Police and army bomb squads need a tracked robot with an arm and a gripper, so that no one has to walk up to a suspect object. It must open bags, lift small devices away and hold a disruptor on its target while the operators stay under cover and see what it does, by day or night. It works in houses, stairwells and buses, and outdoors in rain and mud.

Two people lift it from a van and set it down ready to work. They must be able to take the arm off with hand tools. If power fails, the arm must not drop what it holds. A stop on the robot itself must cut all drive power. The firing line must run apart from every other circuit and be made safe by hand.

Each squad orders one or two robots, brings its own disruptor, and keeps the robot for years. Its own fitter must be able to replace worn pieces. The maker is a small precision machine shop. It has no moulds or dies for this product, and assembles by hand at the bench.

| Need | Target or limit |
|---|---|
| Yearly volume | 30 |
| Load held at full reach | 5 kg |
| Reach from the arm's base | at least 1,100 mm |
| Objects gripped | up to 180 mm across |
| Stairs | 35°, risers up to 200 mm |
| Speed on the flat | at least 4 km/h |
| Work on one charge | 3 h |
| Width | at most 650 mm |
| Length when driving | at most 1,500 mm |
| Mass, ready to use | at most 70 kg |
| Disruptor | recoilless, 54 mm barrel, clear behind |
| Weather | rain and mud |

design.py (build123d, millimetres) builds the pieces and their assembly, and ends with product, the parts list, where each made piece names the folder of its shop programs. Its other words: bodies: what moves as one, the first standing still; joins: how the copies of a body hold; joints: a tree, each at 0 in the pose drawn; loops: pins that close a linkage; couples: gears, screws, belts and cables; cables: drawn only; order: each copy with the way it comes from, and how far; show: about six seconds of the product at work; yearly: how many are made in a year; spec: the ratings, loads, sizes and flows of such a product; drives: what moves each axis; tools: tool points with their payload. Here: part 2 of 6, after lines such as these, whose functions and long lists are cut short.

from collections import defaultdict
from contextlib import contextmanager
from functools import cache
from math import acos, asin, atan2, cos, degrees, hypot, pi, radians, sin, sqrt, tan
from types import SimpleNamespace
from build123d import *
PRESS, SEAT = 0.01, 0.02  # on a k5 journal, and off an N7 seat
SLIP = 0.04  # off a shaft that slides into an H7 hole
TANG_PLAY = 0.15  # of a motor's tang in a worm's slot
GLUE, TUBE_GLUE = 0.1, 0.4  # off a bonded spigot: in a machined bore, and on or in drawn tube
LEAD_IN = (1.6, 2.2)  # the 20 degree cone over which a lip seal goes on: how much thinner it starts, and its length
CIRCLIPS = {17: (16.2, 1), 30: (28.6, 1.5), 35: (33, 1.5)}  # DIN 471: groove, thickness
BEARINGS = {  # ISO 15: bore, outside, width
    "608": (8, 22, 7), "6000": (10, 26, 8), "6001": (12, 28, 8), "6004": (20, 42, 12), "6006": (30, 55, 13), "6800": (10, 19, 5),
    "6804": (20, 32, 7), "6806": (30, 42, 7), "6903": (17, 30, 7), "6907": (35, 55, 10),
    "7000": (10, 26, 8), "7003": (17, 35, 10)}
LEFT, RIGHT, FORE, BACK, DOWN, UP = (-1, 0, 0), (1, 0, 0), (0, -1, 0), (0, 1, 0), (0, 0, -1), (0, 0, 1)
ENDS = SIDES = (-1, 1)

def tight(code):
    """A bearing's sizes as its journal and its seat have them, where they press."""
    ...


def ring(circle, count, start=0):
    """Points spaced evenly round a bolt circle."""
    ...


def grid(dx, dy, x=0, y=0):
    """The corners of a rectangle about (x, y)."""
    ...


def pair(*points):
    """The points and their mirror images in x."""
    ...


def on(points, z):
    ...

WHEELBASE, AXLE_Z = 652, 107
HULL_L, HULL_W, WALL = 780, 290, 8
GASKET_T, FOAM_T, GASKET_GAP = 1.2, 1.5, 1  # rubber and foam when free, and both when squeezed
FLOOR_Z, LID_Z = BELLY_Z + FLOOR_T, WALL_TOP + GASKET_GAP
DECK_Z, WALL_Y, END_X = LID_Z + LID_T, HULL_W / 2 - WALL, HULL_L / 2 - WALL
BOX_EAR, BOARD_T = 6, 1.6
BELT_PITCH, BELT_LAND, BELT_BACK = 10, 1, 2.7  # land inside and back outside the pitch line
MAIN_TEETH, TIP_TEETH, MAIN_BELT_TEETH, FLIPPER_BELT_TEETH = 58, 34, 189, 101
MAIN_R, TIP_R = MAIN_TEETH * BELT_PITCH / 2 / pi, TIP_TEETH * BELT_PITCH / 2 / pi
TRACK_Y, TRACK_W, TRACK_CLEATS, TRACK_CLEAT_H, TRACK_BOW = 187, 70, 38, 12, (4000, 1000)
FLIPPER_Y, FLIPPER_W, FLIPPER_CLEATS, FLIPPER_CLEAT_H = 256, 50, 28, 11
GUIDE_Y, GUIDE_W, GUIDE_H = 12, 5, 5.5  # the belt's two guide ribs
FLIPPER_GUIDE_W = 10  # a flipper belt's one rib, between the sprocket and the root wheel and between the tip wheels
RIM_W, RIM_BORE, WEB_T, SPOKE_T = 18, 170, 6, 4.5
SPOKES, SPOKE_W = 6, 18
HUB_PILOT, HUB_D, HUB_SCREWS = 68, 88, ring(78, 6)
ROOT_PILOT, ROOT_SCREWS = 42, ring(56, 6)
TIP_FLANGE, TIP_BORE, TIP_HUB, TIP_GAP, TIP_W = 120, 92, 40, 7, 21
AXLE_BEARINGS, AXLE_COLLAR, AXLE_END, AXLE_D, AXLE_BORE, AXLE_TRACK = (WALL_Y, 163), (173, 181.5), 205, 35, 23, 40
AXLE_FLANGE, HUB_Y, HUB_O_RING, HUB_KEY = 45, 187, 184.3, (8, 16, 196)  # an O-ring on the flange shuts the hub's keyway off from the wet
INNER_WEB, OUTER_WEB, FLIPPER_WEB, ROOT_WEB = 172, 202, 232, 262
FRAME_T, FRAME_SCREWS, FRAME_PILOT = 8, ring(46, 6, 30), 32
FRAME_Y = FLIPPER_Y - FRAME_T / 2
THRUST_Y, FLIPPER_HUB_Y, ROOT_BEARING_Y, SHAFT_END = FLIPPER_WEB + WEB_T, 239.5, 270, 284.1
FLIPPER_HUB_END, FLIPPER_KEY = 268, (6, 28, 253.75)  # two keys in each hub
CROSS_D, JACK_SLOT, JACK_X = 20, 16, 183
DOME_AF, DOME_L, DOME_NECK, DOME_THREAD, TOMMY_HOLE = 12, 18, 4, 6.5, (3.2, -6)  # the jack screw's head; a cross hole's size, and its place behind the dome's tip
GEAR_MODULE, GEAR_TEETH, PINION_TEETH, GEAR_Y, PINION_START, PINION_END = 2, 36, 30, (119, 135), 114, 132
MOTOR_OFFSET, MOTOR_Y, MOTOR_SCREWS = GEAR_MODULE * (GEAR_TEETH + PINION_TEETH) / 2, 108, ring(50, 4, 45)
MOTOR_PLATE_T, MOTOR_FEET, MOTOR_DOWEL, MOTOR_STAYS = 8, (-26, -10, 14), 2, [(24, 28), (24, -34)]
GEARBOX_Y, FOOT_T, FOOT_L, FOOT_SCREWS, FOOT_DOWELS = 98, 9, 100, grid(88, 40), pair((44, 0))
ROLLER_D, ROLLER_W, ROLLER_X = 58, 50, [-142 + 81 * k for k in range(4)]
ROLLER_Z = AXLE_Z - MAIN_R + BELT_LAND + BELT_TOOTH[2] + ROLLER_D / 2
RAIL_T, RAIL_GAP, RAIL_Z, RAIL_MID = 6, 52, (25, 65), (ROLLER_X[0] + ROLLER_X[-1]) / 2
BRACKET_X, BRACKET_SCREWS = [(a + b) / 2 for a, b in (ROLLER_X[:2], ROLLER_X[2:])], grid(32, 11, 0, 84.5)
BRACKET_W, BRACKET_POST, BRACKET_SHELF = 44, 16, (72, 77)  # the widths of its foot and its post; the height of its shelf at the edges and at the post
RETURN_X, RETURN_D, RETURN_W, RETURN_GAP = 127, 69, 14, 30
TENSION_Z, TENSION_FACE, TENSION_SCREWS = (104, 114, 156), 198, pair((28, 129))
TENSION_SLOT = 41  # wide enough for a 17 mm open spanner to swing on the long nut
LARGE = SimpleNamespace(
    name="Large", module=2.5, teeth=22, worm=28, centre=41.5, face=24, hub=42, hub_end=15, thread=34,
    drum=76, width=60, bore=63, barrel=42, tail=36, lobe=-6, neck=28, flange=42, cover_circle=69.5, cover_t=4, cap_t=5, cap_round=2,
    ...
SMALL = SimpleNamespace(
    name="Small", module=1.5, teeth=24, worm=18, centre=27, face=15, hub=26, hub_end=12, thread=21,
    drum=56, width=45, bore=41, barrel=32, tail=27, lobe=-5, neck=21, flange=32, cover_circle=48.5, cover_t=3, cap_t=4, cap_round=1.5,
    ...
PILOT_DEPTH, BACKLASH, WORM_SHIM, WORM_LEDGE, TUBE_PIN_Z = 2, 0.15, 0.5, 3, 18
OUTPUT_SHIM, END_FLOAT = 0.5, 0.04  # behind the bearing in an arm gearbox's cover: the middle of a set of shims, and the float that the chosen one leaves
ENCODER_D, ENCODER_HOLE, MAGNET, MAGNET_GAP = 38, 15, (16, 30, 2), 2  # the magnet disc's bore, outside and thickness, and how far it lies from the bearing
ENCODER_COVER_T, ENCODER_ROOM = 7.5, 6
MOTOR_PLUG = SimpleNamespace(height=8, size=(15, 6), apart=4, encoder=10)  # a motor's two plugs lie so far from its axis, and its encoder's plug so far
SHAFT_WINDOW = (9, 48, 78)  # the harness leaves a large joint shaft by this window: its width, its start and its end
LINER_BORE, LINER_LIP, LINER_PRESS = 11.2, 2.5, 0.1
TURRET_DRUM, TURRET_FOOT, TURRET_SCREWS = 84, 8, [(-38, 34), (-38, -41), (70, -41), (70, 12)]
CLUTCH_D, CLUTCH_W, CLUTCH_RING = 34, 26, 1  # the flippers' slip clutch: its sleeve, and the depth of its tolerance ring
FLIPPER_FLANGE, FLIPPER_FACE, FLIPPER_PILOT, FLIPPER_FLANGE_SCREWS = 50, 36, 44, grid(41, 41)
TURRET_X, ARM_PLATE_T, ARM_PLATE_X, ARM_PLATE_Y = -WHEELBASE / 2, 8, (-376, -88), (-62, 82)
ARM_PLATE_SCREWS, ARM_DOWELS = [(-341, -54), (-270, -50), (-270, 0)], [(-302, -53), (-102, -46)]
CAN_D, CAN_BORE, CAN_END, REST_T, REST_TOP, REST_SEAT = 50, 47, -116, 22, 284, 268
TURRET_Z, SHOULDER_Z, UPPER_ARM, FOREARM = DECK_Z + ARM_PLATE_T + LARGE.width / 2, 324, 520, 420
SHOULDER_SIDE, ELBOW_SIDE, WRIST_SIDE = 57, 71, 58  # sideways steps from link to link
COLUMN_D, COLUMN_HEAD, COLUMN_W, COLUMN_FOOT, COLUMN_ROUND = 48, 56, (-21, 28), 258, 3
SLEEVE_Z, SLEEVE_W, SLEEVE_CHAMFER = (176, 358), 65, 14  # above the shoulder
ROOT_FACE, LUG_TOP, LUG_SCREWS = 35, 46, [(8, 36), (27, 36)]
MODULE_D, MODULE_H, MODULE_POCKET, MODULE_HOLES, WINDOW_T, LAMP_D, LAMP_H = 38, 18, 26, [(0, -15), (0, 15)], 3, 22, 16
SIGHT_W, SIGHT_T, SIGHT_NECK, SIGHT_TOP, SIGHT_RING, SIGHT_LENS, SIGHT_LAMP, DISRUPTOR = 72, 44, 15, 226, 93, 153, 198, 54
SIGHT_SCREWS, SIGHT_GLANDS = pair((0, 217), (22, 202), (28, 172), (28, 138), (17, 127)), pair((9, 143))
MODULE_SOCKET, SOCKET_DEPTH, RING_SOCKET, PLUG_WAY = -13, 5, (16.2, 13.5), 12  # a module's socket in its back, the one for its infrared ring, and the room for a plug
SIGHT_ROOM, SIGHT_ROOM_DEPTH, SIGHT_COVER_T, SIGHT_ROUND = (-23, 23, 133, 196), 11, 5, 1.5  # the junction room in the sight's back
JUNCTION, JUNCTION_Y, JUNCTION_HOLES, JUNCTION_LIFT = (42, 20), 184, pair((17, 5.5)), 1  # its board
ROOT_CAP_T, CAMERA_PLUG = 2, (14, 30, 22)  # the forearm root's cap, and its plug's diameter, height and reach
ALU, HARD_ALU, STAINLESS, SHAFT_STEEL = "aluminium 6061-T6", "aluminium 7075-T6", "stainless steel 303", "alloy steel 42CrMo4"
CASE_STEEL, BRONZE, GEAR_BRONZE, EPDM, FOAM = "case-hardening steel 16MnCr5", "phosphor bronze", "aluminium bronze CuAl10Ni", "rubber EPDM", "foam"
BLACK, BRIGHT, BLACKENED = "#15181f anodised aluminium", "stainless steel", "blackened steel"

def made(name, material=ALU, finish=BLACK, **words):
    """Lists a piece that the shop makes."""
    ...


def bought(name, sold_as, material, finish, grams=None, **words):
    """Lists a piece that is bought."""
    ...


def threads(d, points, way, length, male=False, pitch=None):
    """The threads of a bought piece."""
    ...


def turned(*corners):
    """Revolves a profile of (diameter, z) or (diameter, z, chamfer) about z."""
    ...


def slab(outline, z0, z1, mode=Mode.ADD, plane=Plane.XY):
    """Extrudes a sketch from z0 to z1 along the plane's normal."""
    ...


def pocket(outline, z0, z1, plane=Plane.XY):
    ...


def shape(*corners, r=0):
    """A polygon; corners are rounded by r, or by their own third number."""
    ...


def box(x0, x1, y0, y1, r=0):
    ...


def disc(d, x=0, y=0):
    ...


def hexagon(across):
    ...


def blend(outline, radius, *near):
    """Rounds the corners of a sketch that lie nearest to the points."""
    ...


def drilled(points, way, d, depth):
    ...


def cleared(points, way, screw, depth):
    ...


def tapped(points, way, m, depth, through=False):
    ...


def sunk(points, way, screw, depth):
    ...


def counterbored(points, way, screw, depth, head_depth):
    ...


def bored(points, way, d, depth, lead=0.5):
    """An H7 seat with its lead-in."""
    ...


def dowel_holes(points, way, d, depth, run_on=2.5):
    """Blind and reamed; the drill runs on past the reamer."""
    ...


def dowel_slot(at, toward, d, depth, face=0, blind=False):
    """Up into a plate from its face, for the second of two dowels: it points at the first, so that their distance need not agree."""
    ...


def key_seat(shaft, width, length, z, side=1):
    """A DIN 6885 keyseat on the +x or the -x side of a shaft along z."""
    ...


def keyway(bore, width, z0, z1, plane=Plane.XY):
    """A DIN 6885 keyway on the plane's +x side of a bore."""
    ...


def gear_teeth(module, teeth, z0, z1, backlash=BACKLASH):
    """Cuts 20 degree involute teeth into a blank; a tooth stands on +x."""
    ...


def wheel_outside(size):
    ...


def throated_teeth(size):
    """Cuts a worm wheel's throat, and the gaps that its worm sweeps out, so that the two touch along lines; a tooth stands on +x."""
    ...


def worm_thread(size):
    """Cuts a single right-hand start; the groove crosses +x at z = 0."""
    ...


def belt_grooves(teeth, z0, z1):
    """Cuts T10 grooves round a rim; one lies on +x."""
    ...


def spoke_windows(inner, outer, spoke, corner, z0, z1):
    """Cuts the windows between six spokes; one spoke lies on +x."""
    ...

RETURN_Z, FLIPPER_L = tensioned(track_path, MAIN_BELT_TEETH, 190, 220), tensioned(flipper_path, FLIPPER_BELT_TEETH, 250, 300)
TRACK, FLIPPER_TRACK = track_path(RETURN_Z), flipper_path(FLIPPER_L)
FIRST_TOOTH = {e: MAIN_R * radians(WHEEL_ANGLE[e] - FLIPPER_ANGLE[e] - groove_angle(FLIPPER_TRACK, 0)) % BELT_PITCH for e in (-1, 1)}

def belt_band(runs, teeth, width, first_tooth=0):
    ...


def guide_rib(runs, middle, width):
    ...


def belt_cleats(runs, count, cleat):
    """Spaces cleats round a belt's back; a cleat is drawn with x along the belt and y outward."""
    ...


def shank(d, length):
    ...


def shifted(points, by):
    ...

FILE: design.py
def hollow_axle(clip):
    """clip: where the circlip's outer face bears."""
    (a, b), (groove, thick) = AXLE_COLLAR, CIRCLIPS[AXLE_D]
    d, journal, flange, root = AXLE_D - SLIP, AXLE_D + PRESS, AXLE_FLANGE - SLIP, AXLE_FLANGE - 2.4
    turned((AXLE_BORE, clip - 3.5, 0.5), (d, clip - 3.5, 0.5), (d, clip - thick - 0.1), (groove, clip - thick - 0.1), (groove, clip), (d, clip), (d, WALL_Y + 0.5),
           (journal, WALL_Y + 1), (journal, a), (AXLE_TRACK - LEAD_IN[0], a), (AXLE_TRACK, a + LEAD_IN[1]), (AXLE_TRACK, b), (flange, b), (flange, HUB_O_RING - 1), (root, HUB_O_RING - 1), (root, HUB_O_RING + 1), (flange, HUB_O_RING + 1),
           (flange, HUB_Y, 0.4), (d, HUB_Y), (d, AXLE_END, 0.5), (AXLE_BORE, AXLE_END, 0.5))
    key_seat(AXLE_D, *HUB_KEY)


@made("Idler axle", SHAFT_STEEL, BLACKENED)
def make_idler_axle():
    with BuildPart() as axle:
        hollow_axle(WALL_Y)
    return axle.part


@made("Drive axle", SHAFT_STEEL, BLACKENED)
def make_drive_axle():
    with BuildPart() as axle:
        hollow_axle(GEAR_Y[0])
        key_seat(AXLE_D, 8, 14, sum(GEAR_Y) / 2)
    return axle.part


def spur_gear(teeth, bore, key, start, end):
    """start, end: of the bore; a hub stands before the teeth, and a recess beyond the end takes a washer."""
    (z0, z1), tip = GEAR_Y, GEAR_MODULE * (teeth + 2)
    turned((bore, start, 0.5), *[(bore + 12, start), (bore + 12, z0)] * (start < z0), (tip, z0), (tip, z1), *[(bore + 16, z1), (bore + 16, end)] * (end < z1), (bore, end, 0.5))
    gear_teeth(GEAR_MODULE, teeth, z0, z1)
    keyway(bore, key, start, end)


@made("Axle gear", SHAFT_STEEL, BLACKENED)
def make_axle_gear():
    with BuildPart() as gear:
        spur_gear(GEAR_TEETH, AXLE_D, 8, *GEAR_Y)
    return gear.part


@made("Track pinion", SHAFT_STEEL, BLACKENED)
def make_track_pinion():
    with BuildPart() as gear:
        spur_gear(PINION_TEETH, 14, 5, PINION_START, PINION_END)
    return gear.part


@made("Motor plate")
def make_motor_plate():
    """Drawn about the motor's axis."""
    low = FLOOR_Z - AXLE_Z
    with BuildPart() as plate:
        slab(shape((-34, low), (34, low), (34, 34, 8), (-34, 34, 20)), 0, MOTOR_PLATE_T)
        bored([(0, 0, MOTOR_PLATE_T)], DOWN, 36, MOTOR_PLATE_T, lead=0)
        sunk(on(MOTOR_SCREWS, MOTOR_PLATE_T), DOWN, 5, MOTOR_PLATE_T)
        tapped(on(MOTOR_STAYS, MOTOR_PLATE_T), DOWN, 4, MOTOR_PLATE_T, through=True)
        tapped([(x, low, MOTOR_PLATE_T / 2) for x in MOTOR_FEET], BACK, 5, 11)
        dowel_holes([(MOTOR_DOWEL, low, MOTOR_PLATE_T / 2)], BACK, 4, 8)
    return plate.part


@made("Wheel hub")
def make_wheel_hub():
    pilot, floor = HUB_PILOT - SLIP, AXLE_COLLAR[1] + 0.5
    with BuildPart() as hub:
        turned((62.5, INNER_WEB - WEB_T), (pilot, INNER_WEB - WEB_T, 0.5), (pilot, INNER_WEB), (HUB_D, INNER_WEB, 0.5), (HUB_D, OUTER_WEB, 0.5), (pilot, OUTER_WEB),
               (pilot, AXLE_END, 0.5), (AXLE_D, AXLE_END, 0.5), (AXLE_D, HUB_Y, 0.5), (AXLE_FLANGE, HUB_Y), (AXLE_FLANGE, floor, 0.8), (62.5, floor))
        keyway(AXLE_D, HUB_KEY[0], HUB_Y, AXLE_END)
        tapped(on(HUB_SCREWS, INNER_WEB), UP, 5, 11)
        tapped(on(HUB_SCREWS, OUTER_WEB), DOWN, 5, 11)
        tapped([(0, HUB_D / 2, HUB_KEY[2])], FORE, 6, (HUB_D - AXLE_D) / 2 + 1, through=True)
    return hub.part


@made("Hub cap")
def make_hub_cap():
    """Spaces the flipper's sprocket, and carries the needle bearing (HK2016) and seal of the cross shaft."""
    pilot, start = HUB_PILOT - SLIP, OUTER_WEB + WEB_T
    with BuildPart() as cap:
        turned((62, AXLE_END + 0.5), (pilot, AXLE_END + 0.5, 0.5), (pilot, start), (HUB_D, start, 0.5), (HUB_D, FLIPPER_WEB, 0.5), (pilot, FLIPPER_WEB), (pilot, THRUST_Y, 0.5),
               (26 - SEAT, THRUST_Y, 0.5), (26 - SEAT, THRUST_Y - 21), (22, THRUST_Y - 21), (22, THRUST_Y - 23), (62, THRUST_Y - 23))
        pocket(disc(62) - disc(36), THRUST_Y - 23, FLIPPER_WEB)
        cleared(on(HUB_SCREWS, FLIPPER_WEB), DOWN, 5, FLIPPER_WEB - start)
    return cap.part


def spoked_wheel(window):
    """A spoked blank; its web is flush with z = 0."""
    slab(disc(2 * (MAIN_R - BELT_LAND) - 0.1), 0, RIM_W)
    pocket(disc(RIM_BORE), WEB_T, RIM_W)
    pocket(disc(RIM_BORE) - disc(window - 2), SPOKE_T, WEB_T)
    spoke_windows(window, 154, SPOKE_W, 11, 0, WEB_T)


@made("Sprocket")
def make_sprocket():
    with BuildPart() as wheel:
        spoked_wheel(92)
        bored([(0, 0, WEB_T)], DOWN, HUB_PILOT, WEB_T)
        cleared(on(HUB_SCREWS, WEB_T), DOWN, 5, WEB_T)
        belt_grooves(MAIN_TEETH, 0, RIM_W)
    return wheel.part


@made("Root wheel")
def make_root_wheel():
    with BuildPart() as wheel:
        spoked_wheel(84)
        bored([(0, 0, WEB_T)], DOWN, ROOT_PILOT, WEB_T)
        sunk(on(ROOT_SCREWS, 0), UP, 4, WEB_T)
        belt_grooves(MAIN_TEETH, 0, RIM_W)
    return wheel.part


@made("Root hub")
def make_root_hub():
    pilot, face, seat = ROOT_PILOT - SLIP, ROOT_WEB + WEB_T, tight("6804")[1]
    with BuildPart() as hub:
        turned((FRAME_PILOT + 1, ROOT_WEB), (pilot, ROOT_WEB, 0.5), (pilot, face), (74, face), (74, face + 3), (46, 286), (seat, 286, 1), (seat, ROOT_BEARING_Y), (28, ROOT_BEARING_Y),
               (28, FLIPPER_HUB_END + 0.5), (FRAME_PILOT + 1, FLIPPER_HUB_END + 0.5))
        tapped(on(ROOT_SCREWS, face), UP, 4, 7.2)
    return hub.part


@made("Cross shaft", "hardened shaft steel", "steel")
def make_cross_shaft():
    """The edges of its keyseats are stoned, and the seals pass them on a thin fitting sleeve."""
    half = [(CROSS_D, SHAFT_END - LEAD_IN[1]), (CROSS_D - LEAD_IN[0], SHAFT_END), (0, SHAFT_END)]
    with BuildPart() as shaft:
        turned(*[(d, -z) for d, z in half[::-1]], *half)
        for s in SIDES:
            key_seat(CROSS_D, 6, 25, GEARBOX_Y, s)
            for e in ENDS:
                key_seat(CROSS_D, *FLIPPER_KEY[:2], e * FLIPPER_KEY[2], s)
            tapped([(0, 0, s * SHAFT_END)], (0, 0, -s), 6, 16)
    return shaft.part


# ================================================================ Flippers
@made("Flipper hub", HARD_ALU)
def make_flipper_hub():
    pilot, end = FRAME_PILOT - SLIP, FLIPPER_HUB_END
    with BuildPart() as hub:
        turned((CROSS_D, FLIPPER_HUB_Y, 0.5), (58, FLIPPER_HUB_Y, 0.5), (58, FRAME_Y), (pilot, FRAME_Y), (pilot, end, 0.5), (CROSS_D, end, 0.3))
        for way in (RIGHT, LEFT):
            keyway(CROSS_D, FLIPPER_KEY[0], FLIPPER_HUB_Y, end, Plane((0, 0, 0), way, UP))
        tapped(on(FRAME_SCREWS, FRAME_Y), DOWN, 5, FRAME_Y - FLIPPER_HUB_Y, through=True)
    return hub.part


@made("Flipper frame", HARD_ALU)
def make_flipper_frame():
    tip = FLIPPER_L + 18
    half = [(-40, 26, 24), (52, 76, 24), (228, 51, 6), (236, 20, 8), (tip, 17, 5)]
    with BuildPart() as frame:
        slab(shape(*[(x, -y, r) for x, y, r in half], *half[::-1]), 0, FRAME_T)
        pocket(box(JACK_X, tip + 9, -JACK_SLOT / 2, JACK_SLOT / 2, 3.5), 0, FRAME_T)
        pocket(box(44, 100, -9, 9, 5) + box(114, 166, -9, 9, 5), 0, FRAME_T)
        for s in SIDES:
            pocket(shape((106, s * 21), (203, s * 21), (210, s * 43), (98, s * 58), r=5), 0, FRAME_T)
            pocket(shape((42, s * 21), (92, s * 21), (84, s * 60), (56, s * 63), (22, s * 45), r=5), 0, FRAME_T)
        bored([(0, 0, FRAME_T)], DOWN, FRAME_PILOT, FRAME_T, lead=0)
        sunk(on(FRAME_SCREWS, FRAME_T), DOWN, 5, FRAME_T)
    return frame.part


TIP_BEARING_Z = TIP_GAP + 9


@made("Tip axle", STAINLESS, BRIGHT, threads=threads(6, [(-JACK_SLOT / 2, 0, 0)], RIGHT, JACK_SLOT))
def make_tip_axle():
    """Its groove slides in the frame's slot."""
    bore, _, width = BEARINGS["6001"]
    end, groove = TIP_BEARING_Z + width - 0.1, FRAME_T / 2 + 0.1
    half = [(JACK_SLOT - 0.1, groove), (22, groove), (22, groove + 2), (16, groove + 2), (16, TIP_BEARING_Z), (bore - 0.01, TIP_BEARING_Z), (bore - 0.01, end, 0.5), (0, end)]
    with BuildPart() as axle:
        turned(*[(d, -z, *c) for d, z, *c in half[::-1]], *half)
        tapped([(-JACK_SLOT / 2, 0, 0)], RIGHT, 6, JACK_SLOT, through=True)
        for s in SIDES:
            tapped([(0, 0, s * end)], (0, 0, -s), 6, 12)
    return axle.part


@made("Tip wheel")
def make_tip_wheel():
    """One of a pair; z = 0 faces the frame."""
    _, seat, width = tight("6001")
    top = TIP_BEARING_Z - TIP_GAP + width
    with BuildPart() as wheel:
        slab(disc(2 * (TIP_R - BELT_LAND) - 0.1), 0, TIP_W - 2.6)
        slab(disc(TIP_FLANGE), TIP_W - 2.6, TIP_W)
        pocket(disc(TIP_BORE) - disc(TIP_HUB), 5, TIP_W)
        pocket(disc(TIP_HUB), top, TIP_W)
        spoke_windows(TIP_HUB + 6, TIP_BORE - 4, 8, 5, 0, 5)
        drilled([(0, 0, top)], DOWN, 24, top)
        bored([(0, 0, top)], DOWN, seat, width)
        belt_grooves(TIP_TEETH, 0, TIP_W - 2.6)
    return wheel.part


BELT = "T10 polyurethane timing belt with steel cords and welded cleats"


@bought("Main belt", f"{BELT}, {TRACK_W} wide, endless, {MAIN_BELT_TEETH} teeth", "rubber", "#22262c rubber", 1000)
def make_main_belt():
    with BuildPart() as cleat:
        slab(shape((-3, -0.5), (3, -0.5), (2, TRACK_CLEAT_H), (-2, TRACK_CLEAT_H)), -TRACK_W / 2, TRACK_W / 2)
    with BuildPart() as belt:
        belt_band(TRACK, MAIN_BELT_TEETH, TRACK_W)
        for s in SIDES:
            guide_rib(TRACK, s * GUIDE_Y, GUIDE_W)
        belt_cleats(TRACK, TRACK_CLEATS, cleat.part)
    return belt.part


def flipper_belt(first_tooth):
    with BuildPart() as cleat:
        slab(shape((-6, -0.6), (6, -0.6), (3, FLIPPER_CLEAT_H), (-3, FLIPPER_CLEAT_H)), -FLIPPER_W / 2, FLIPPER_W / 2)
        arch = shape((-0.6, -24), (FLIPPER_CLEAT_H - 0.2, -19, 14), (FLIPPER_CLEAT_H - 0.2, 19, 14), (-0.6, 24))
        slab(arch, -7, 7, Mode.INTERSECT, Plane.YZ)
    with BuildPart() as belt:
        belt_band(FLIPPER_TRACK, FLIPPER_BELT_TEETH, FLIPPER_W, first_tooth)
        guide_rib(FLIPPER_TRACK, 0, FLIPPER_GUIDE_W)
        belt_cleats(FLIPPER_TRACK, FLIPPER_CLEATS, cleat.part)
    return belt.part


FLIPPER_BELT = f"{BELT}, {FLIPPER_W} wide, endless, {FLIPPER_BELT_TEETH} teeth, with a middle guide rib {FLIPPER_GUIDE_W} x {GUIDE_H}"


@bought("Front belt", FLIPPER_BELT, "rubber", "#22262c rubber", 450)
def make_front_belt():
    return flipper_belt(FIRST_TOOTH[-1])


@bought("Rear belt", FLIPPER_BELT, "rubber", "#22262c rubber", 450)
def make_rear_belt():
    return flipper_belt(FIRST_TOOTH[1])


@bought("Jack screw", "ROD M6x90", STAINLESS, BRIGHT)
def make_jack_screw():
    with BuildPart() as rod:
        turned(*shank(6, 90), (6, 0, 0.6), (0, 0))
    return rod.part


@made("Dome nut", STAINLESS, BRIGHT, threads=threads(6, [(0, 0, -DOME_L)], UP, DOME_THREAD))
def make_dome_nut():
    """The jack screw's capstan head, locked on it by the thin nut. A 3 mm tommy bar turns it in the frame's slot, where no spanner goes."""
    (d, z), corners, neck = TOMMY_HOLE, 1.13 * DOME_AF, DOME_NECK - DOME_L
    with BuildPart() as nut:
        turned((0, -DOME_L), (10, -DOME_L, 0.4), (10, neck), (corners, neck, 0.6), (corners, -3.6), (11, -1.8), (8, -0.6), (4, 0), (0, 0))
        slab(hexagon(DOME_AF), -DOME_L, 0, Mode.INTERSECT)
        tapped([(0, 0, -DOME_L)], UP, 6, DOME_THREAD)
        for x, y in ring(2, 3, 90):  # one through each pair of flats, for the bar
            drilled([(x * DOME_AF / 2, y * DOME_AF / 2, z)], (-x, -y, 0), d, DOME_AF)
    return nut.part


# ================================================================ Road rollers and return rollers
@made("Rail")
def make_rail():
    """Drawn in x and height."""
    (low, high), m = RAIL_Z, RAIL_MID
    with BuildPart() as rail:
        slab(shape((m - 232, low, 8), (m + 250, low, 8), (m + 250, 47, 8), (m + 150, high, 60), (m - 150, high, 60), (m - 232, 47, 8)), 0, RAIL_T)
        pocket(box(m - 25, m + 25, 35, 53, 3), 0, RAIL_T)
        for s in SIDES:
            pocket(shape((m + s * 135, 35), (m + s * 216, 35), (m + s * 216, 42), (m + s * 150, 53), (m + s * 135, 53), r=3), 0, RAIL_T)
        bored([(x, ROLLER_Z, RAIL_T) for x in ROLLER_X], DOWN, BEARINGS["608"][0], RAIL_T, lead=0)
        cleared([(x, ROLLER_Z, RAIL_T) for x in BRACKET_X], DOWN, 6, RAIL_T)
    return rail.part


@made("Rail bracket")
def make_rail_bracket():
    """z runs outward from the hull's side. A shelf as wide as the foot carries the post over the inner rail."""
    (inner, outer), under = [TRACK_Y - HULL_W / 2 + s * RAIL_GAP / 2 for s in SIDES], RAIL_Z[1] + 0.5
    foot, post, (edge, top) = BRACKET_W / 2, BRACKET_POST / 2, BRACKET_SHELF
    with BuildPart() as bracket:
        slab(box(-foot, foot, under, 96, 2), 0, WALL)
        slab(shape((-foot, under, 2), (foot, under, 2), (foot, edge), (post, top), (-post, top), (-foot, edge)), WALL, inner)
        slab(box(-post, post, 36, top, 2), inner, outer)
        cleared(on(BRACKET_SCREWS, WALL), DOWN, 4, WALL)
        tapped([(0, ROLLER_Z, inner)], UP, 6, 13)
        tapped([(0, ROLLER_Z, outer)], DOWN, 6, 13)
    return bracket.part


@made("Road roller", "acetal (POM)", "#1d2128 plastic")
def make_road_roller():
    (_, seat, width), w, waist = BEARINGS["608"], ROLLER_W / 2, GUIDE_Y + GUIDE_W / 2 + 0.5
    half = [(18, w - width), (seat - 2 * SEAT, w - width), (seat - 2 * SEAT, w, 0.5), (ROLLER_D, w, 1), (ROLLER_D, waist), (46, waist)]
    with BuildPart() as roller:
        turned(*half, *[(d, -z, *c) for d, z, *c in half[::-1]])
    return roller.part


def pin(d, length, middle, shoulder, screw, depth):
    """A pin with tapped ends, stepped up to a larger diameter between its shoulders."""
    half = ([(middle, shoulder), (d, shoulder)] if middle else []) + [(d, length / 2, 0.3), (0, length / 2)]
    turned(*[(dia, -z, *c) for dia, z, *c in half[::-1]], *half)
    for s in SIDES:
        tapped([(0, 0, s * length / 2)], (0, 0, -s), screw, depth)


@made("Roller axle", STAINLESS, BRIGHT)
def make_roller_axle():
    with BuildPart() as axle:
        pin(BEARINGS["608"][0] - 0.01, RAIL_GAP + 2 * RAIL_T - 0.4, 11, ROLLER_W / 2 - BEARINGS["608"][2], 5, 11)
    return axle.part


@made("Return roller")
def make_return_roller():
    _, seat, width = tight("6000")
    with BuildPart() as roller:
        turned((22, 0), (RETURN_D, 0, 0.8), (RETURN_D, RETURN_W, 0.8), (seat, RETURN_W, 0.5), (seat, RETURN_W - width), (22, RETURN_W - width))
        drilled(on(ring(47, 8, 22.5), RETURN_W), DOWN, 13, RETURN_W)
    return roller.part


@made("Return axle", STAINLESS, BRIGHT)
def make_return_axle():
    with BuildPart() as axle:
        pin(BEARINGS["6000"][0] - 0.01, RETURN_GAP + 2 * RETURN_W - 0.4, None, 0, 5, 11)
    return axle.part


@made("Tension block")
def make_tension_block():
    """z runs outward from the hull's side."""
    (low, bar, top), deep = TENSION_Z, TENSION_FACE - HULL_W / 2
    half = [(36, low, 3), (36, top - 14, 5), (26, top, 3), (TENSION_SLOT / 2, top), (TENSION_SLOT / 2, bar, 6.5)]
    with BuildPart() as block:
        slab(shape(*half, *[(-x, *rest) for x, *rest in half[::-1]]), 0, deep)
        counterbored(on(TENSION_SCREWS, deep), DOWN, 6, deep, 11)
        drilled([(0, low, TRACK_Y - HULL_W / 2)], BACK, 10.2, bar - low)
    return block.part


@bought("Eye bolt", "eye bolt DIN 444 M10x120", STAINLESS, BLACKENED, 80, threads=threads(10, [(0, 0, -40)], DOWN, 80, male=True))
def make_eye_bolt():
    with BuildPart() as bolt:
        turned(*shank(10, 120), (10, -7), (0, -7))
        slab(disc(20) - disc(10), -6, 6, plane=Plane.XZ)
    return bolt.part


# ================================================================ Worm gearboxes
def cover_screws(size):
    return ring(size.cover_circle, 6, 30)


def cap_screws(size):
    """In the plane square to the worm, about its axis."""
    return grid(size.cap_screw[1], size.cap_screw[1])


def flange_screws(size):
    return grid(size.flange_screw[1], size.flange_screw[1])


def on_worm(size, points, y):
    return [(size.centre + u, y, v) for u, v in points]


def lid_screws(size, side):
    """Of the encoder's cover, as seen from outside; side is that of the cover, in the gearbox's z."""
    return [(x, side * y) for x, y in ring(size.lid_circle, 6, 90)[:5] + size.lid_screws]


def inner_end(size):
    """How far the bearing in the housing's wall reaches from the wheel's middle."""
    return size.face / 2 + 1 + BEARINGS[size.inner_bearing][2]


def seat_floor(size):
    return size.seat + BEARINGS[size.bearing][2]


def motor_seat(size):
    """The y on which a motor's disc lies."""
    return size.worm_seat + BEARINGS[size.worm_bearing][2] + WORM_LEDGE

def barrel(size, end):
    b = size.barrel / 2
    slab(shape((0, -b), (size.centre + b, -b, 6), (size.centre + b, b, 6), (0, b)), -end, size.tail, plane=Plane.XZ)


def worm_bores(size):
    """Both bearings of the worm lie in one bore."""
    (_, outside, width), m = BEARINGS[size.worm_bearing], size.cap_screw[0]
    bored([(size.centre, -size.tail, 0)], BACK, outside, size.tail + size.worm_seat + width)
    drilled([(size.centre, size.worm_seat + width, 0)], BACK, size.worm_way, WORM_LEDGE)
    tapped(on_worm(size, cap_screws(size), -size.tail), BACK, m, 2.5 * m)


def worm_housing(size, drum, side, foot=False):
    """Drum, worm barrel and tube flange, cut from one block. The wall on one side in z holds a bearing, which slides in an H7 seat, and the encoder; the harness passes outside it."""
    a, w, b, top, r = size.centre, size.width / 2, size.barrel / 2, size.flange, drum / 2
    (_, seat, width), end, inward, outward = BEARINGS[size.inner_bearing], inner_end(size), (0, 0, side), (0, 0, -side)
    if foot:
        neck = size.neck - 4
        body = disc(drum) + box(0, a + w, neck, top) - box(6, drum, -drum, -size.tail, 10.2)
        slab(blend(body + box(0, a + b, -size.tail, top), 6.2, (a + b, neck)), -b, w)
        slab(blend(body, 4.2, (sqrt(r**2 - neck**2), neck)), -w, w)
        slab(box(-r - 4, a + w + 7, -r - 7, top, 6) + box(-6, a + w, 0, top), w - TURRET_FOOT, w)
        cleared(on(TURRET_SCREWS, w - TURRET_FOOT), UP, 6, TURRET_FOOT)
    else:
        body = disc(drum) + shape((0, size.lobe), (a + b, size.lobe), (a + b, size.neck), (a + w, size.neck), (a + w, top), (a - w, top), (0, r))
        slab(blend(blend(body, 6.2, (0, r), (sqrt(r**2 - size.lobe**2), size.lobe)), 6.2, (a + b, size.neck)), -w, w)
        barrel(size, size.lobe)
    bored([(0, 0, -side * w)], inward, size.bore, w + end - width, lead=0.8)
    bored([(0, 0, side * (end - width))], inward, seat, width)
    bored([(0, 0, side * end)], inward, seat - 5, 1.5, lead=0)
    bored([(0, 0, side * w)], outward, ENCODER_D + 0.2, BOARD_T + GLUE, lead=0)
    bored([(0, 0, side * (w - BOARD_T - GLUE))], outward, MAGNET[1] + 2, w - BOARD_T - GLUE - end - 1.5, lead=0)
    pocket(box(a - size.way, a + size.way, *size.way_y, 2.1), *sorted((side * (size.motor / 2 - 1 * (size is LARGE)), side * w)))
    tapped(on(cover_screws(size), -side * w), inward, 3, 7)
    tapped(on(lid_screws(size, 1), side * w), outward, 3, 6)
    worm_bores(size)
    bored([(a, top, 0)], FORE, size.tube - 2 * size.tube_wall, top - motor_seat(size))
    dowel_holes([(a, motor_seat(size), -side * size.dowel[1])], FORE, size.dowel[0], 5)
    tapped(on_worm(size, flange_screws(size), top), FORE, size.flange_screw[0], 2 * size.flange_screw[0])


def cover(size, code, seal_d, shimmed=False):
    """A piloted cover with an O-ring, a bearing and a lip seal, on the +z side. The bearing is pressed in, or, if shimmed, slides in an H7 seat."""
    (_, seat, width), w, pilot = BEARINGS[code] if shimmed else tight(code), size.width / 2, size.bore - SLIP
    top, floor, relief = w + size.cover_t, size.seat + width + OUTPUT_SHIM * shimmed, BEARINGS[code][1] - 5
    shoulder = [(seal_d, floor)] if shimmed else [(seal_d, floor + 1), (relief, floor + 1), (relief, floor)]
    turned((seat, size.seat, 0.4), (pilot, size.seat, 0.5), (pilot, w - 4), (size.bore - 2.4, w - 4), (size.bore - 2.4, w - 2), (pilot, w - 2), (pilot, w),
           (size.drum, w), (size.drum, top, 0.4), (seal_d, top, 0.4), *shoulder, (seat, floor))
    cleared(on(cover_screws(size), top), DOWN, 3, size.cover_t)


def encoder_cover(size, side):
    """Shuts the encoder in, and leads the harness from the hollow shaft to the motor; z runs outward from the housing."""
    a, u, r, low = size.centre, size.way, size.drum / 2, size.lobe + 4
    handed = lambda *corners: shape(*[(x, side * y, *rest) for x, y, *rest in corners])
    outline = disc(size.drum) + handed((0, size.lobe), (a + size.barrel / 2, size.lobe, 8), (a + size.barrel / 2, r, 6), (0, r))
    way = handed((0, low), (a + u, low, u + 3), (a + u, size.way_y[1], 3.1), (a - u, size.way_y[1], 3.1), (a - u, low + u + 8, 5), (0, low + u + 8))
    with BuildPart() as lid:
        slab(blend(outline, 6.2, (sqrt(r**2 - size.lobe**2), side * size.lobe)), 0, ENCODER_COVER_T)
        fillet(lid.edges().group_by(Axis.Z)[-1], size.lid_round)
        pocket(disc(ENCODER_D - 2) + way, 0, ENCODER_ROOM)
        sunk(on(lid_screws(size, side), ENCODER_COVER_T), DOWN, 3, ENCODER_COVER_T)
    return lid.part


def worm_cap(size):
    outside, width = BEARINGS[size.worm_bearing][1:]
    b, reach = size.barrel / 2, size.tail - size.worm_seat - width - WORM_SHIM
    slab(box(-b, b, -b, b, 6), 0, size.cap_t)
    fillet(edges().group_by(Axis.Z)[-1], size.cap_round)
    slab(disc(outside - SLIP) - disc(outside - 7), -reach, 0)
    cleared(on(cap_screws(size), size.cap_t), DOWN, size.cap_screw[0], size.cap_t)


def worm(size):
    journal, width = BEARINGS[size.worm_bearing][0] + PRESS, BEARINGS[size.worm_bearing][2]
    tip, half, seat = size.worm + 2 * size.module, size.thread / 2, size.worm_seat
    neck = size.worm - 2.5 * size.module - 0.2
    turned((0, -seat - width), (journal, -seat - width, 0.5), (journal, -seat), (neck, -seat), (neck, -half), (tip, -half), (tip, half), (neck, half),
           (neck, seat), (journal, seat), (journal, size.worm_end, 0.5), (0, size.worm_end))
    worm_thread(size)
    pocket(box(-journal, journal, -size.tang / 2, size.tang / 2), seat + width + 1, size.worm_end)  # takes the motor's tang


def worm_wheel(size, bore, hub, z0, z1):
    f, outside = size.face / 2, wheel_outside(size)
    turned((bore, z0, 0.4), *([(hub, z0), (hub, -f)] if z0 < -f else []), (outside, -f), (outside, f), (hub, f), (hub, z1), (bore, z1, 0.4))
    throated_teeth(size)


def joint_wheel(size):
    bore, z0 = BEARINGS[size.bearing][0], -size.face / 2
    worm_wheel(size, bore, size.hub, z0, size.hub_end)
    for way in (RIGHT, LEFT):
        keyway(bore, size.wheel_key[0], z0, size.hub_end, Plane((0, 0, 0), way, UP))


def stock_wheel(size, bore):
    return f"throated worm wheel, {GEAR_BRONZE}, module {size.module}, {size.teeth} teeth, face {size.face}, for a right-hand worm of {size.worm} pitch diameter, {bore}"


def nose_end(size):
    return -inner_end(size) - MAGNET_GAP - MAGNET[2]


def shaft_window(inset=0):
    """Drawn across and along the shaft."""
    width, start, end = SHAFT_WINDOW
    return box(inset - width / 2, width / 2 - inset, start + inset, end - inset, width / 2 - inset - 0.01)


def joint_shaft(size):
    """Hollow from end to end for the harness; the encoder's magnet disc sits on its nose."""
    d, journal, inner, end, (screw, pin_z) = size.shaft, tight(size.bearing)[0], tight(size.inner_bearing)[0], inner_end(size), size.pin
    f, nose, step, spigot = size.face / 2, -end - MAGNET_GAP, size.width / 2 + size.cover_t + 1, MAGNET[0] - SLIP
    neck = [(inner, -end, 0.5), (24, -end), (24, nose)] if inner > 24 else [(inner, nose, 0.2)]
    lead_in = [(journal, step - LEAD_IN[1]), (journal - LEAD_IN[0], step)] if journal > d + LEAD_IN[0] else [(journal, step)]
    turned((size.hollow, nose - MAGNET[2], 0.5), (spigot, nose - MAGNET[2], 0.2), (spigot, nose), *neck[::-1], (inner, -f - 1), (size.collar, -f - 1), (size.collar, -f), (journal, -f),
           *lead_in, (d - SLIP, step + 0.5), (d - SLIP, size.shaft_end, 0.8), (size.hollow, size.shaft_end, 0.5))
    for s in SIDES:
        key_seat(BEARINGS[size.bearing][0], *size.wheel_key, s)
    for s in size.hub_keys:
        key_seat(d, *size.hub_key, s)
    if size is LARGE:  # the harness's window
        pocket(shaft_window(), -d, 0, Plane.YZ)
    tapped([(0, d / 2, pin_z)], FORE, screw, d, through=True)


def tube_pin_holes(size, d, z, depth):
    """Two solid pins clock a bonded tube, and back the glue up; they are set in the same glue, which keeps the rain out."""
    for s in SIDES:
        drilled([(s * d / 2, 0, z)], (-s, 0, 0), size.tube_pin[0] + GLUE, depth)


def tube_flange(size):
    w, bore, t = size.tube / 2, size.tube - 2 * size.tube_wall, size.flange_t
    corner, pilot, spigot = 5 * round(2.83 * w / 5) - 2, 0.1 - PILOT_DEPTH, bore - TUBE_GLUE
    turned((size.spigot_bore, pilot), (bore - SLIP, pilot, 0.3), (bore - SLIP, 0), (corner, 0), (corner, t), (spigot, t), (spigot, t + size.spigot, 0.5), (size.spigot_bore, t + size.spigot, 0.3))
    slab(box(-w, w, -w, w, size.flange_screw[0]), -PILOT_DEPTH, t + size.spigot, Mode.INTERSECT)
    cleared(on(flange_screws(size), t), DOWN, size.flange_screw[0], t)
    tube_pin_holes(size, spigot, t + TUBE_PIN_Z, 3)


def motor_screws(size):
    return ring(size.motor_screw[1], 4, 45)


def motor_mount(size, thick):
    """The pilot bore and the screw holes of a plate whose z = 0 bears on a gearmotor's face."""
    bored([(0, 0, 0)], UP, size.pilot, thick, lead=0.3)
    sunk(on(motor_screws(size), thick), DOWN, size.motor_screw[0], thick)


def motor_disc(size):
    """Screwed to a gearmotor on the bench; the tube's flange shuts it in, a dowel takes the torque, and the notch lets the harness by."""
    d, thick = size.tube - 2 * size.tube_wall - SLIP, size.flange - PILOT_DEPTH - motor_seat(size)
    slab(disc(d) - box(-size.way, size.way, -d, 0.5 - size.motor / 2, 2.1), 0, thick)
    motor_mount(size, thick)
    bored([(0, size.dowel[1], thick)], DOWN, size.dowel[0], thick, lead=0)


def gearhead(size, length):
    """The planetary stage of a gearmotor; its face lies on z = 0."""
    with BuildPart() as head:
        turned((0, -length), (size.motor, -length), (size.motor, 0, 0.3), (size.pilot - SLIP, 0), (size.pilot - SLIP, 1.5), (size.motor_shaft + 0.1, 1.5), (size.motor_shaft + 0.1, -12), (0, -12))
        drilled(on(motor_screws(size), 0), DOWN, size.motor_screw[0], 8)
    return head.part


def gearhead_threads(size):
    return threads(size.motor_screw[0], on(motor_screws(size), 0), DOWN, 8)


def motor_can(d, start, *lengths, plug=True):
    """Motor, brake and driver in a row behind a gearhead; power and CAN come in by one keyed plug and go on by a second, and a third is for the joint's encoder."""
    corners, z, (x, y), small = [(0, -start)], -start, [size / 2 for size in MOTOR_PLUG.size], MOTOR_PLUG.encoder
    for k, length in enumerate(lengths):
        corners += [(d, z, 0.5), (d, z - length, 0.5)] if k % 2 == 0 else [(d - 2, z), (d - 2, z - length)]
        z -= length
    with BuildPart() as can:
        turned(*corners, (0, z))
        if plug:
            keyed = shape((-x, -y, 2.5), (x, -y), (x, y), (-x, y, 2.5))
            for outline in [Pos(0, s * MOTOR_PLUG.apart) * keyed for s in SIDES] + [box(small - 1.5, small + 1.5, -4, 4)]:
                slab(outline, z - MOTOR_PLUG.height, z)
    return can.part


def tang_shaft(size):
    reach = size.flange - PILOT_DEPTH - size.worm_seat - BEARINGS[size.worm_bearing][2] - 1.2
    with BuildPart() as shaft:
        turned((0, -11.9), (size.motor_shaft, -11.9), (size.motor_shaft, reach, 0.5), (0, reach))
        for s in SIDES:
            pocket(box(-9, 9, s * (size.tang - TANG_PLAY) / 2, s * 9), 1.7, reach)
    return shaft.part


@made("Large housing")
def make_large_housing():
    with BuildPart() as part:
        worm_housing(LARGE, LARGE.drum, -1)
    return part.part


@made("Large output cover")
def make_large_output_cover():
    with BuildPart() as part:
        cover(LARGE, LARGE.bearing, LARGE.seal[1], shimmed=True)
    return part.part


@made("Large encoder cover")
def make_large_encoder_cover():
    return encoder_cover(LARGE, -1)


@made("Large worm cap")
def make_large_worm_cap():
    with BuildPart() as part:
        worm_cap(LARGE)
    return part.part


@made("Large worm", CASE_STEEL, "steel")
def make_large_worm():
    with BuildPart() as part:
        worm(LARGE)
    return part.part


@bought("Large worm wheel", stock_wheel(LARGE, "bore 30 H7 with two keyways"), GEAR_BRONZE, "bronze", 330)
def make_large_worm_wheel():
    with BuildPart() as part:
        joint_wheel(LARGE)
    return part.part


@made("Large motor disc")
def make_large_motor_disc():
    with BuildPart() as part:
        motor_disc(LARGE)
    return part.part


@made("Large joint shaft", SHAFT_STEEL, BLACKENED)
def make_large_joint_shaft():
    with BuildPart() as part:
        joint_shaft(LARGE)
    return part.part


@made("Shaft liner", "acetal (POM)", "white plastic")
def make_shaft_liner():
    """Keeps the harness off the steel of a large joint shaft; its bell mouth stands out past the shaft's nose."""
    nose, d, end = nose_end(LARGE), LARGE.hollow + LINER_PRESS, LARGE.shaft_end
    with BuildPart() as liner:
        turned((LINER_BORE, nose), (LINER_BORE + 0.4, nose - 1.5), (LINER_BORE + 1.3, nose - LINER_LIP), (ENCODER_HOLE - 1, nose - LINER_LIP), (ENCODER_HOLE - 1, nose), (d, nose), (d, end, 0.3), (LINER_BORE, end))
        pocket(shaft_window(), -d, 0, Plane.YZ)
    return liner.part


@made("Window bush", "PA12", "white plastic")
def make_window_bush():
    """Lines the shaft's window, and clocks the liner; the hub on the shaft shuts it in."""
    with BuildPart() as lining:
        slab(shaft_window(GLUE) - shaft_window(GLUE + 0.8), -LARGE.shaft, 0, plane=Plane.YZ)
        slab(disc(LARGE.shaft - 2 * GLUE) - disc(LINER_BORE), *SHAFT_WINDOW[1:], Mode.INTERSECT)
    return lining.part


@made("Large tube flange")
def make_large_tube_flange():
    with BuildPart() as part:
        tube_flange(LARGE)
    return part.part


@made("Small housing")
def make_small_housing():
    with BuildPart() as part:
        worm_housing(SMALL, SMALL.drum, 1)
    return part.part


@made("Small output cover")
def make_small_output_cover():
    with BuildPart() as part:
        cover(SMALL, SMALL.bearing, SMALL.seal[1], shimmed=True)
    return part.part


@made("Small encoder cover")
def make_small_encoder_cover():
    return encoder_cover(SMALL, 1)


@made("Small worm cap")
def make_small_worm_cap():
    with BuildPart() as part:
        worm_cap(SMALL)
    return part.part


@made("Small worm", CASE_STEEL, "steel")
def make_small_worm():
    with BuildPart() as part:
        worm(SMALL)
    return part.part


@bought("Small worm wheel", stock_wheel(SMALL, "bore 17 H7 with two keyways"), GEAR_BRONZE, "bronze", 105)
def make_small_worm_wheel():
    with BuildPart() as part:
        joint_wheel(SMALL)
    return part.part


@made("Small motor disc")
def make_small_motor_disc():
    with BuildPart() as part:
        motor_disc(SMALL)
    return part.part


@made("Small joint shaft", SHAFT_STEEL, BLACKENED)
def make_small_joint_shaft():
    with BuildPart() as part:
        joint_shaft(SMALL)
    return part.part


@made("Small tube flange")
def make_small_tube_flange():
    with BuildPart() as part:
        tube_flange(SMALL)
    return part.part


@made("Turret housing")
def make_turret_housing():
    with BuildPart() as housing:
        worm_housing(LARGE, TURRET_DRUM, 1, foot=True)
    return housing.part


@made("Turret encoder cover")
def make_turret_encoder_cover():
    return encoder_cover(LARGE, 1)


@made("Flipper housing")
def make_flipper_housing():
    """Stands on the floor, on its -x side."""
    a, w, low, half, neck = LARGE.centre, LARGE.width / 2, FLOOR_Z - AXLE_Z, FLIPPER_FLANGE / 2, LARGE.neck - 3
    with BuildPart() as housing:
        body = disc(LARGE.drum) + box(low, low + FOOT_T, -FOOT_L / 2, FOOT_L / 2)
        slab(blend(body, 6.2, *[(low + FOOT_T, s * sqrt(LARGE.drum**2 / 4 - (low + FOOT_T)**2)) for s in SIDES]), -w, w)
        barrel(LARGE, LARGE.neck)
        slab(blend(disc(LARGE.drum) + box(0, a + half, neck, FLIPPER_FACE), 6.2, (sqrt(LARGE.drum**2 / 4 - neck**2), neck)), -half, half)
        bored([(0, 0, w)], DOWN, LARGE.bore, LARGE.width, lead=0.8)
        bored([(0, 0, -w)], UP, LARGE.bore, 1, lead=0.8)
        for s in SIDES:
            tapped(on(cover_screws(LARGE), s * w), (0, 0, -s), 3, 7)
        worm_bores(LARGE)
        bored([(a, FLIPPER_FACE, 0)], FORE, FLIPPER_PILOT, FLIPPER_FACE - motor_seat(LARGE), lead=0.3)
        tapped(on_worm(LARGE, FLIPPER_FLANGE_SCREWS, FLIPPER_FACE), FORE, 4, 7)
        tapped([(low, y, z) for y, z in FOOT_SCREWS], RIGHT, 5, FOOT_T, through=True)
        bored([(low, y, z) for y, z in FOOT_DOWELS], RIGHT, 5, FOOT_T, lead=0)
    return housing.part


@made("Flipper cover")
def make_flipper_cover():
    with BuildPart() as part:
        cover(LARGE, "6004", 32)
    return part.part


@made("Flipper motor flange")
def make_flipper_motor_flange():
    face, half = LARGE.flange - PILOT_DEPTH, FLIPPER_FLANGE / 2
    with BuildPart() as flange:
        slab(box(-half, half, -half, half, 4), 0, face - FLIPPER_FACE)
        slab(disc(FLIPPER_PILOT - SLIP), face - FLIPPER_FACE, face - motor_seat(LARGE) - 0.2)
        motor_mount(LARGE, face - motor_seat(LARGE) - 0.2)
        cleared(on(FLIPPER_FLANGE_SCREWS, 0), UP, 4, face - FLIPPER_FACE)
    return flange.part


@bought("Flipper worm wheel", stock_wheel(LARGE, f"bore {CLUTCH_D + 2 * CLUTCH_RING} H7"), GEAR_BRONZE, "bronze", 275)
def make_flipper_worm_wheel():
    with BuildPart() as wheel:
        worm_wheel(LARGE, CLUTCH_D + 2 * CLUTCH_RING, 45, 0.1 - CLUTCH_W / 2, CLUTCH_W / 2 - 0.1)
    return wheel.part


@made("Clutch sleeve", SHAFT_STEEL, BLACKENED)
def make_clutch_sleeve():
    """Keyed to the cross shaft. The tolerance ring between it and the worm wheel slips at 170 N m, so that a landing does not reach the teeth."""
    w = CLUTCH_W / 2
    with BuildPart() as sleeve:
        turned((CROSS_D, -w, 0.4), (CLUTCH_D, -w, 0.6), (CLUTCH_D, w, 0.6), (CROSS_D, w, 0.4))
        for way in (RIGHT, LEFT):
            keyway(CROSS_D, 6, -w, w, Plane((0, 0, 0), way, UP))
    return sleeve.part


# ================================================================ Turret, upper arm and forearm
def turret_feet():
    return [(TURRET_X + y, x) for x, y in TURRET_SCREWS]


def rest_feet():
    return [(CAN_END + REST_T / 2, LARGE.centre + s * 22) for s in SIDES]


@made("Arm plate")
def make_arm_plate():
    lobe = box(TURRET_X + LARGE.lobe - 1, TURRET_X + LARGE.drum / 2 + 1, -6, LARGE.centre + LARGE.barrel / 2 + 1, 6)
    with BuildPart() as plate:
        slab(box(*ARM_PLATE_X, *ARM_PLATE_Y, 10) - blend(disc(LARGE.drum + 2, TURRET_X) + lobe, 7, (TURRET_X + LARGE.lobe - 1, LARGE.drum / 2)) - box(-252, -130, -38, 60, 12), 0, ARM_PLATE_T)
        tapped(on(turret_feet(), ARM_PLATE_T), DOWN, 6, ARM_PLATE_T, through=True)
        cleared(on(ARM_PLATE_SCREWS, ARM_PLATE_T), DOWN, 6, ARM_PLATE_T)
        bored(on(ARM_DOWELS[:1], 0), UP, 6, ARM_PLATE_T)
        dowel_slot(ARM_DOWELS[1], ARM_DOWELS[0], 6, ARM_PLATE_T)
        sunk(on(rest_feet(), 0), UP, 5, ARM_PLATE_T)
    return plate.part


@made("Arm clamp")
def make_arm_clamp():
    """A toe clamp on the arm plate's edge; its toe points to +x. It stands on its heel and its toe alone, so that the screw bears on the plate."""
    with BuildPart() as clamp:
        slab(shape((-9, 0), (-6, 0), (-6, 1), (8.5, 1), (8.5, ARM_PLATE_T), (17, ARM_PLATE_T), (17, 20, 3), (-9, 20, 3)), -18, 18, plane=Plane.XZ)
        counterbored([(0, 0, 20)], DOWN, 6, 19, 6)
    return clamp.part


CAN_START = TURRET_X + LARGE.flange + 8


def tube(outside, bore, length, size=None, pins=()):
    with BuildPart() as part:
        with BuildSketch():
            Circle(outside / 2)
            Circle(bore / 2, mode=Mode.SUBTRACT)
        extrude(amount=length)
        for z in pins:
            tube_pin_holes(size, outside, z, (outside - bore) / 2 + 0.5)
    return part.part


CAN_L = CAN_END + 10 - CAN_START


@made("Motor can")
def make_motor_can():
    return tube(CAN_D, CAN_BORE, CAN_L, LARGE, [TURRET_X + LARGE.flange + LARGE.flange_t + TUBE_PIN_Z - CAN_START])


@made("Arm rest")
def make_arm_rest():
    """Closes the turret motor's can and cradles the folded arm; drawn about the can's axis."""
    low, top, seat, middle = -LARGE.width / 2, REST_TOP - TURRET_Z, REST_SEAT - TURRET_Z, SHOULDER_SIDE - LARGE.centre
    flat, mouth = [[middle + s * (SLEEVE_W / 2 - SLEEVE_CHAMFER + rise) for s in SIDES] for rise in (0.5, 0.5 + top - seat)]
    with BuildPart() as rest:
        slab(shape((-30, low), (30, low), (30, 22, 8), (mouth[1] + 6, top - 12, 8), (mouth[1] + 6, top, 3), (mouth[1], top, 2), (flat[1], seat, 5.2), (flat[0], seat, 5.2),
                   (mouth[0], top, 2), (mouth[0] - 6, top, 3), (-30, 22, 8)), 0, REST_T)
        bored([(0, 0, 0)], UP, CAN_D + TUBE_GLUE, 10)
        bored([(0, 0, 10)], UP, CAN_BORE - 2, 4, lead=0)
        tapped([(0, 0, REST_T)], DOWN, 16, REST_T - 14, through=True)
        tapped([(s * 22, low, REST_T / 2) for s in SIDES], BACK, 5, 9)
    return rest.part


@made("Column", HARD_ALU)
def make_column():
    """Joins the turret's shaft to the shoulder's; drawn about the shoulder's axis, which is y."""
    foot, (y0, y1), (screw, pin_z) = COLUMN_FOOT - SHOULDER_Z, COLUMN_W, LARGE.pin
    r = COLUMN_HEAD / 2
    with BuildPart() as column:
        slab(shape((-r, -r), (r, -r), (r, r, r - 4), (-r, r, r - 4)), -y1, -y0, plane=Plane.XZ)
        fillet(column.edges().group_by(Axis.Y)[-1], COLUMN_ROUND)
        slab(disc(COLUMN_D) & box(-r, r, y0, y1), foot, -r)
        bored([(0, y0, 0)], BACK, LARGE.shaft, y1 - y0)
        bored([(0, 0, foot)], UP, LARGE.shaft, -foot - 4)
        keyway(LARGE.shaft, LARGE.hub_key[0], y0, y1, Plane((0, 0, 0), UP, BACK))
        keyway(LARGE.shaft, LARGE.hub_key[0], foot, -LARGE.shaft / 2 + 8, Plane((0, 0, 0), BACK, UP))
        counterbored([(r, pin_z - SHOULDER_SIDE, 0)], LEFT, screw, r - LARGE.shaft / 2 + 1, 7)
        counterbored([(-COLUMN_D / 2, 0, TURRET_Z + pin_z - SHOULDER_Z)], RIGHT, screw, (COLUMN_D - LARGE.shaft) / 2 + 1, 7)
    return column.part


UPPER_TUBE_L = UPPER_ARM - 2 * (LARGE.flange + LARGE.flange_t)
FOREARM_TUBE_L = FOREARM - ROOT_FACE - SMALL.flange - 2 * SMALL.flange_t


@made("Upper arm tube")
def make_upper_arm_tube():
    return tube(LARGE.tube, LARGE.tube - 2 * LARGE.tube_wall, UPPER_TUBE_L, LARGE, [TUBE_PIN_Z, UPPER_TUBE_L - TUBE_PIN_Z])


@made("Forearm tube")
def make_forearm_tube():
    return tube(SMALL.tube, SMALL.tube - 2 * SMALL.tube_wall, FOREARM_TUBE_L, SMALL, [TUBE_PIN_Z, FOREARM_TUBE_L - TUBE_PIN_Z])


@made("Arm sleeve", "PA12", "#151a22 paint")
def make_arm_sleeve():
    """Carries the name plate's field, and bears on the arm rest."""
    length = SLEEVE_Z[1] - SLEEVE_Z[0]
    with BuildPart() as sleeve:
        with BuildSketch():
            Rectangle(SLEEVE_W, SLEEVE_W)
            chamfer(vertices(), SLEEVE_CHAMFER)
        extrude(amount=length)
        turned_ends = [Solid.make_cone(45, SLEEVE_W / 2 - 0.5, 9, Plane((0, 0, z), z_dir=way)) for z, way in ((9, DOWN), (length - 9, UP))]
        add(turned_ends[0].fuse(Solid.make_cylinder(45, length - 18, Plane.XY.offset(9)), turned_ends[1]), mode=Mode.INTERSECT)
        pocket(disc(LARGE.tube + 0.4), 0, length)
        pocket(box(-15, 15, 10, length - 10, 4), SLEEVE_W / 2 - 0.6, SLEEVE_W, Plane.YZ)
    return sleeve.part


@made("Forearm root")
def make_forearm_root():
    """Drawn about the elbow's axis, which is y, with the forearm along x."""
    w, (screw, pin_z), start = SMALL.tube / 2, LARGE.pin, LARGE.width / 2 + LARGE.cover_t + 2 - ELBOW_SIDE
    with BuildPart() as root:
        outline = disc(2 * w) + box(0, ROOT_FACE, -w, w)
        slab(outline, -w, w, plane=Plane.XZ)
        slab(disc(2 * w - 3), w, -start, plane=Plane.XZ)
        slab(blend(outline + shape((0, 0), (ROOT_FACE, 0), (ROOT_FACE, LUG_TOP, 4), (0, LUG_TOP, 4)), 6.2, (0, w)), -16, 16, plane=Plane.XZ)
        pocket(box(-w, ROOT_FACE, -SIGHT_NECK / 2 - 0.05, SIGHT_NECK / 2 + 0.05), w + 2, LUG_TOP)
        bored([(0, start, 0)], BACK, LARGE.shaft, w - start)
        keyway(LARGE.shaft, LARGE.hub_key[0], start, w, Plane((0, 0, 0), LEFT, BACK))
        bored([(ROOT_FACE, 0, 0)], LEFT, SMALL.tube - 2 * SMALL.tube_wall, PILOT_DEPTH, lead=0)
        drilled([(ROOT_FACE, 0, 0)], LEFT, 24, ROOT_FACE - 4)
        tapped([(ROOT_FACE, y, z) for y, z in flange_screws(SMALL)], LEFT, SMALL.flange_screw[0], 9)
        counterbored([(0, pin_z - ELBOW_SIDE, -w)], UP, screw, w - LARGE.shaft / 2 + 1, 5.5)
        for s in SIDES:
            cleared([(x, s * 16, z) for x, z in LUG_SCREWS], (0, -s, 0), 5, 9)
    return root.part


@made("Root cap")
def make_root_cap():
    """Bonded into the forearm root's bore; it carries the socket at which the cameras' cores end."""
    d = LARGE.shaft - GLUE
    with BuildPart() as cap:
        turned((0, -5), (d, -5, 0.5), (d, 0), (34, 0), (34, ROOT_CAP_T, 0.5), (0, ROOT_CAP_T))
        tapped([(0, 0, ROOT_CAP_T)], DOWN, 12, ROOT_CAP_T + 5, through=True)
    return cap.part


# ================================================================ Cameras; drawn as seen from the front
def camera_pocket(x, y, face):
    bored([(x, y, face)], DOWN, MODULE_D + 1, MODULE_POCKET, lead=0)
    tapped(on(shifted(MODULE_HOLES, (x, y)), face - MODULE_POCKET), DOWN, 2.5, 6.2)


def sight_outline(inset):
    w, top = SIGHT_W / 2 - inset, SIGHT_TOP - inset
    return shape((-w, SIGHT_RING), (w, SIGHT_RING), (w, top - 30, 20), (w - 20, top, 10), (20 - w, top, 10), (-w, top - 30, 20))


def sight_window(inset):
    with BuildSketch() as window:
        add((sight_outline(3 + inset) & box(-SIGHT_W, SIGHT_W, SIGHT_RING + 24 + inset, SIGHT_TOP)) - disc(DISRUPTOR + 6 + 2 * inset, 0, SIGHT_RING))
        fillet(window.vertices().group_by(Axis.Y)[0], 3.2 - inset)
    return window.sketch


@made("Sight body")
def make_sight_body():
    """The aiming camera on the forearm. Its ring takes a recoilless disruptor, whose counter-mass leaves by the barrel's back; it is not made for any other."""
    n, face = SIGHT_NECK / 2, SIGHT_T - WINDOW_T
    with BuildPart() as body:
        outline = sight_outline(0) + disc(SIGHT_W, 0, SIGHT_RING) + box(-n, n, SMALL.tube / 2 + 2, SIGHT_RING, 2)
        slab(blend(outline, 10, *pair((n, SIGHT_RING - SIGHT_W / 2))), 0, SIGHT_T)
        fillet(body.edges().group_by(Axis.Z)[0] + body.edges().group_by(Axis.Z)[-1], SIGHT_ROUND)
        pocket(sight_window(0), face, SIGHT_T)
        bored([(0, SIGHT_RING, SIGHT_T)], DOWN, DISRUPTOR, SIGHT_T, lead=0.8)
        camera_pocket(0, SIGHT_LENS, face)
        bored([(0, SIGHT_LAMP, face)], DOWN, LAMP_D, LAMP_H + 0.5, lead=0)
        pocket(box(-3.5, 3.5, SIGHT_LENS, SIGHT_LAMP), face - LAMP_H - 0.5, face)
        tapped(on(SIGHT_SCREWS, face), DOWN, 2.5, 7)
        pocket(box(*SIGHT_ROOM, 5.2), 0, SIGHT_ROOM_DEPTH)
        drilled([(MODULE_SOCKET, SIGHT_LENS, SIGHT_ROOM_DEPTH)], UP, PLUG_WAY, face - MODULE_POCKET - SIGHT_ROOM_DEPTH)
        tapped(on(shifted(JUNCTION_HOLES, (0, JUNCTION_Y)), SIGHT_ROOM_DEPTH) + on(SIGHT_SCREWS, 0), UP, 2.5, 7)
        cleared([(-n, z, x + SIGHT_T - ROOT_FACE - 2) for x, z in LUG_SCREWS], RIGHT, 5, SIGHT_NECK)
        tapped([(SIGHT_W / 2, SIGHT_RING, SIGHT_T / 2)], LEFT, 6, (SIGHT_W - DISRUPTOR) / 2 + 1, through=True)  # clamps the barrel
    return body.part


def window(outline, screws, thick=WINDOW_T):
    """A pane, or the gasket under it."""
    with BuildPart() as pane:
        slab(outline, 0, thick)
        cleared(on(screws, thick), DOWN, 2.5, thick)
    return pane.part


@made("Sight window", "acrylic", "clear")
def make_sight_window():
    return window(sight_window(0.3), SIGHT_SCREWS)


@made("Sight gasket", FOAM, "black rubber")
def make_sight_gasket():
    return window(sight_window(0.3) - disc(MODULE_D, 0, SIGHT_LENS) - disc(LAMP_D, 0, SIGHT_LAMP), SIGHT_SCREWS, FOAM_T)


@made("Sight cover")
def make_sight_cover():
    """Shuts the junction room, and carries the glands of its two leads."""
    with BuildPart() as plate:
        slab(sight_window(0), 0, SIGHT_COVER_T)
        cleared(on(SIGHT_SCREWS, SIGHT_COVER_T), DOWN, 2.5, SIGHT_COVER_T)
        tapped(on(SIGHT_GLANDS, SIGHT_COVER_T), DOWN, 10, SIGHT_COVER_T, through=True)
    return plate.part


@made("Sight cover gasket", FOAM, "black rubber")
def make_sight_cover_gasket():
    return window(sight_window(0) - box(*SIGHT_ROOM, 5.2), SIGHT_SCREWS, FOAM_T)
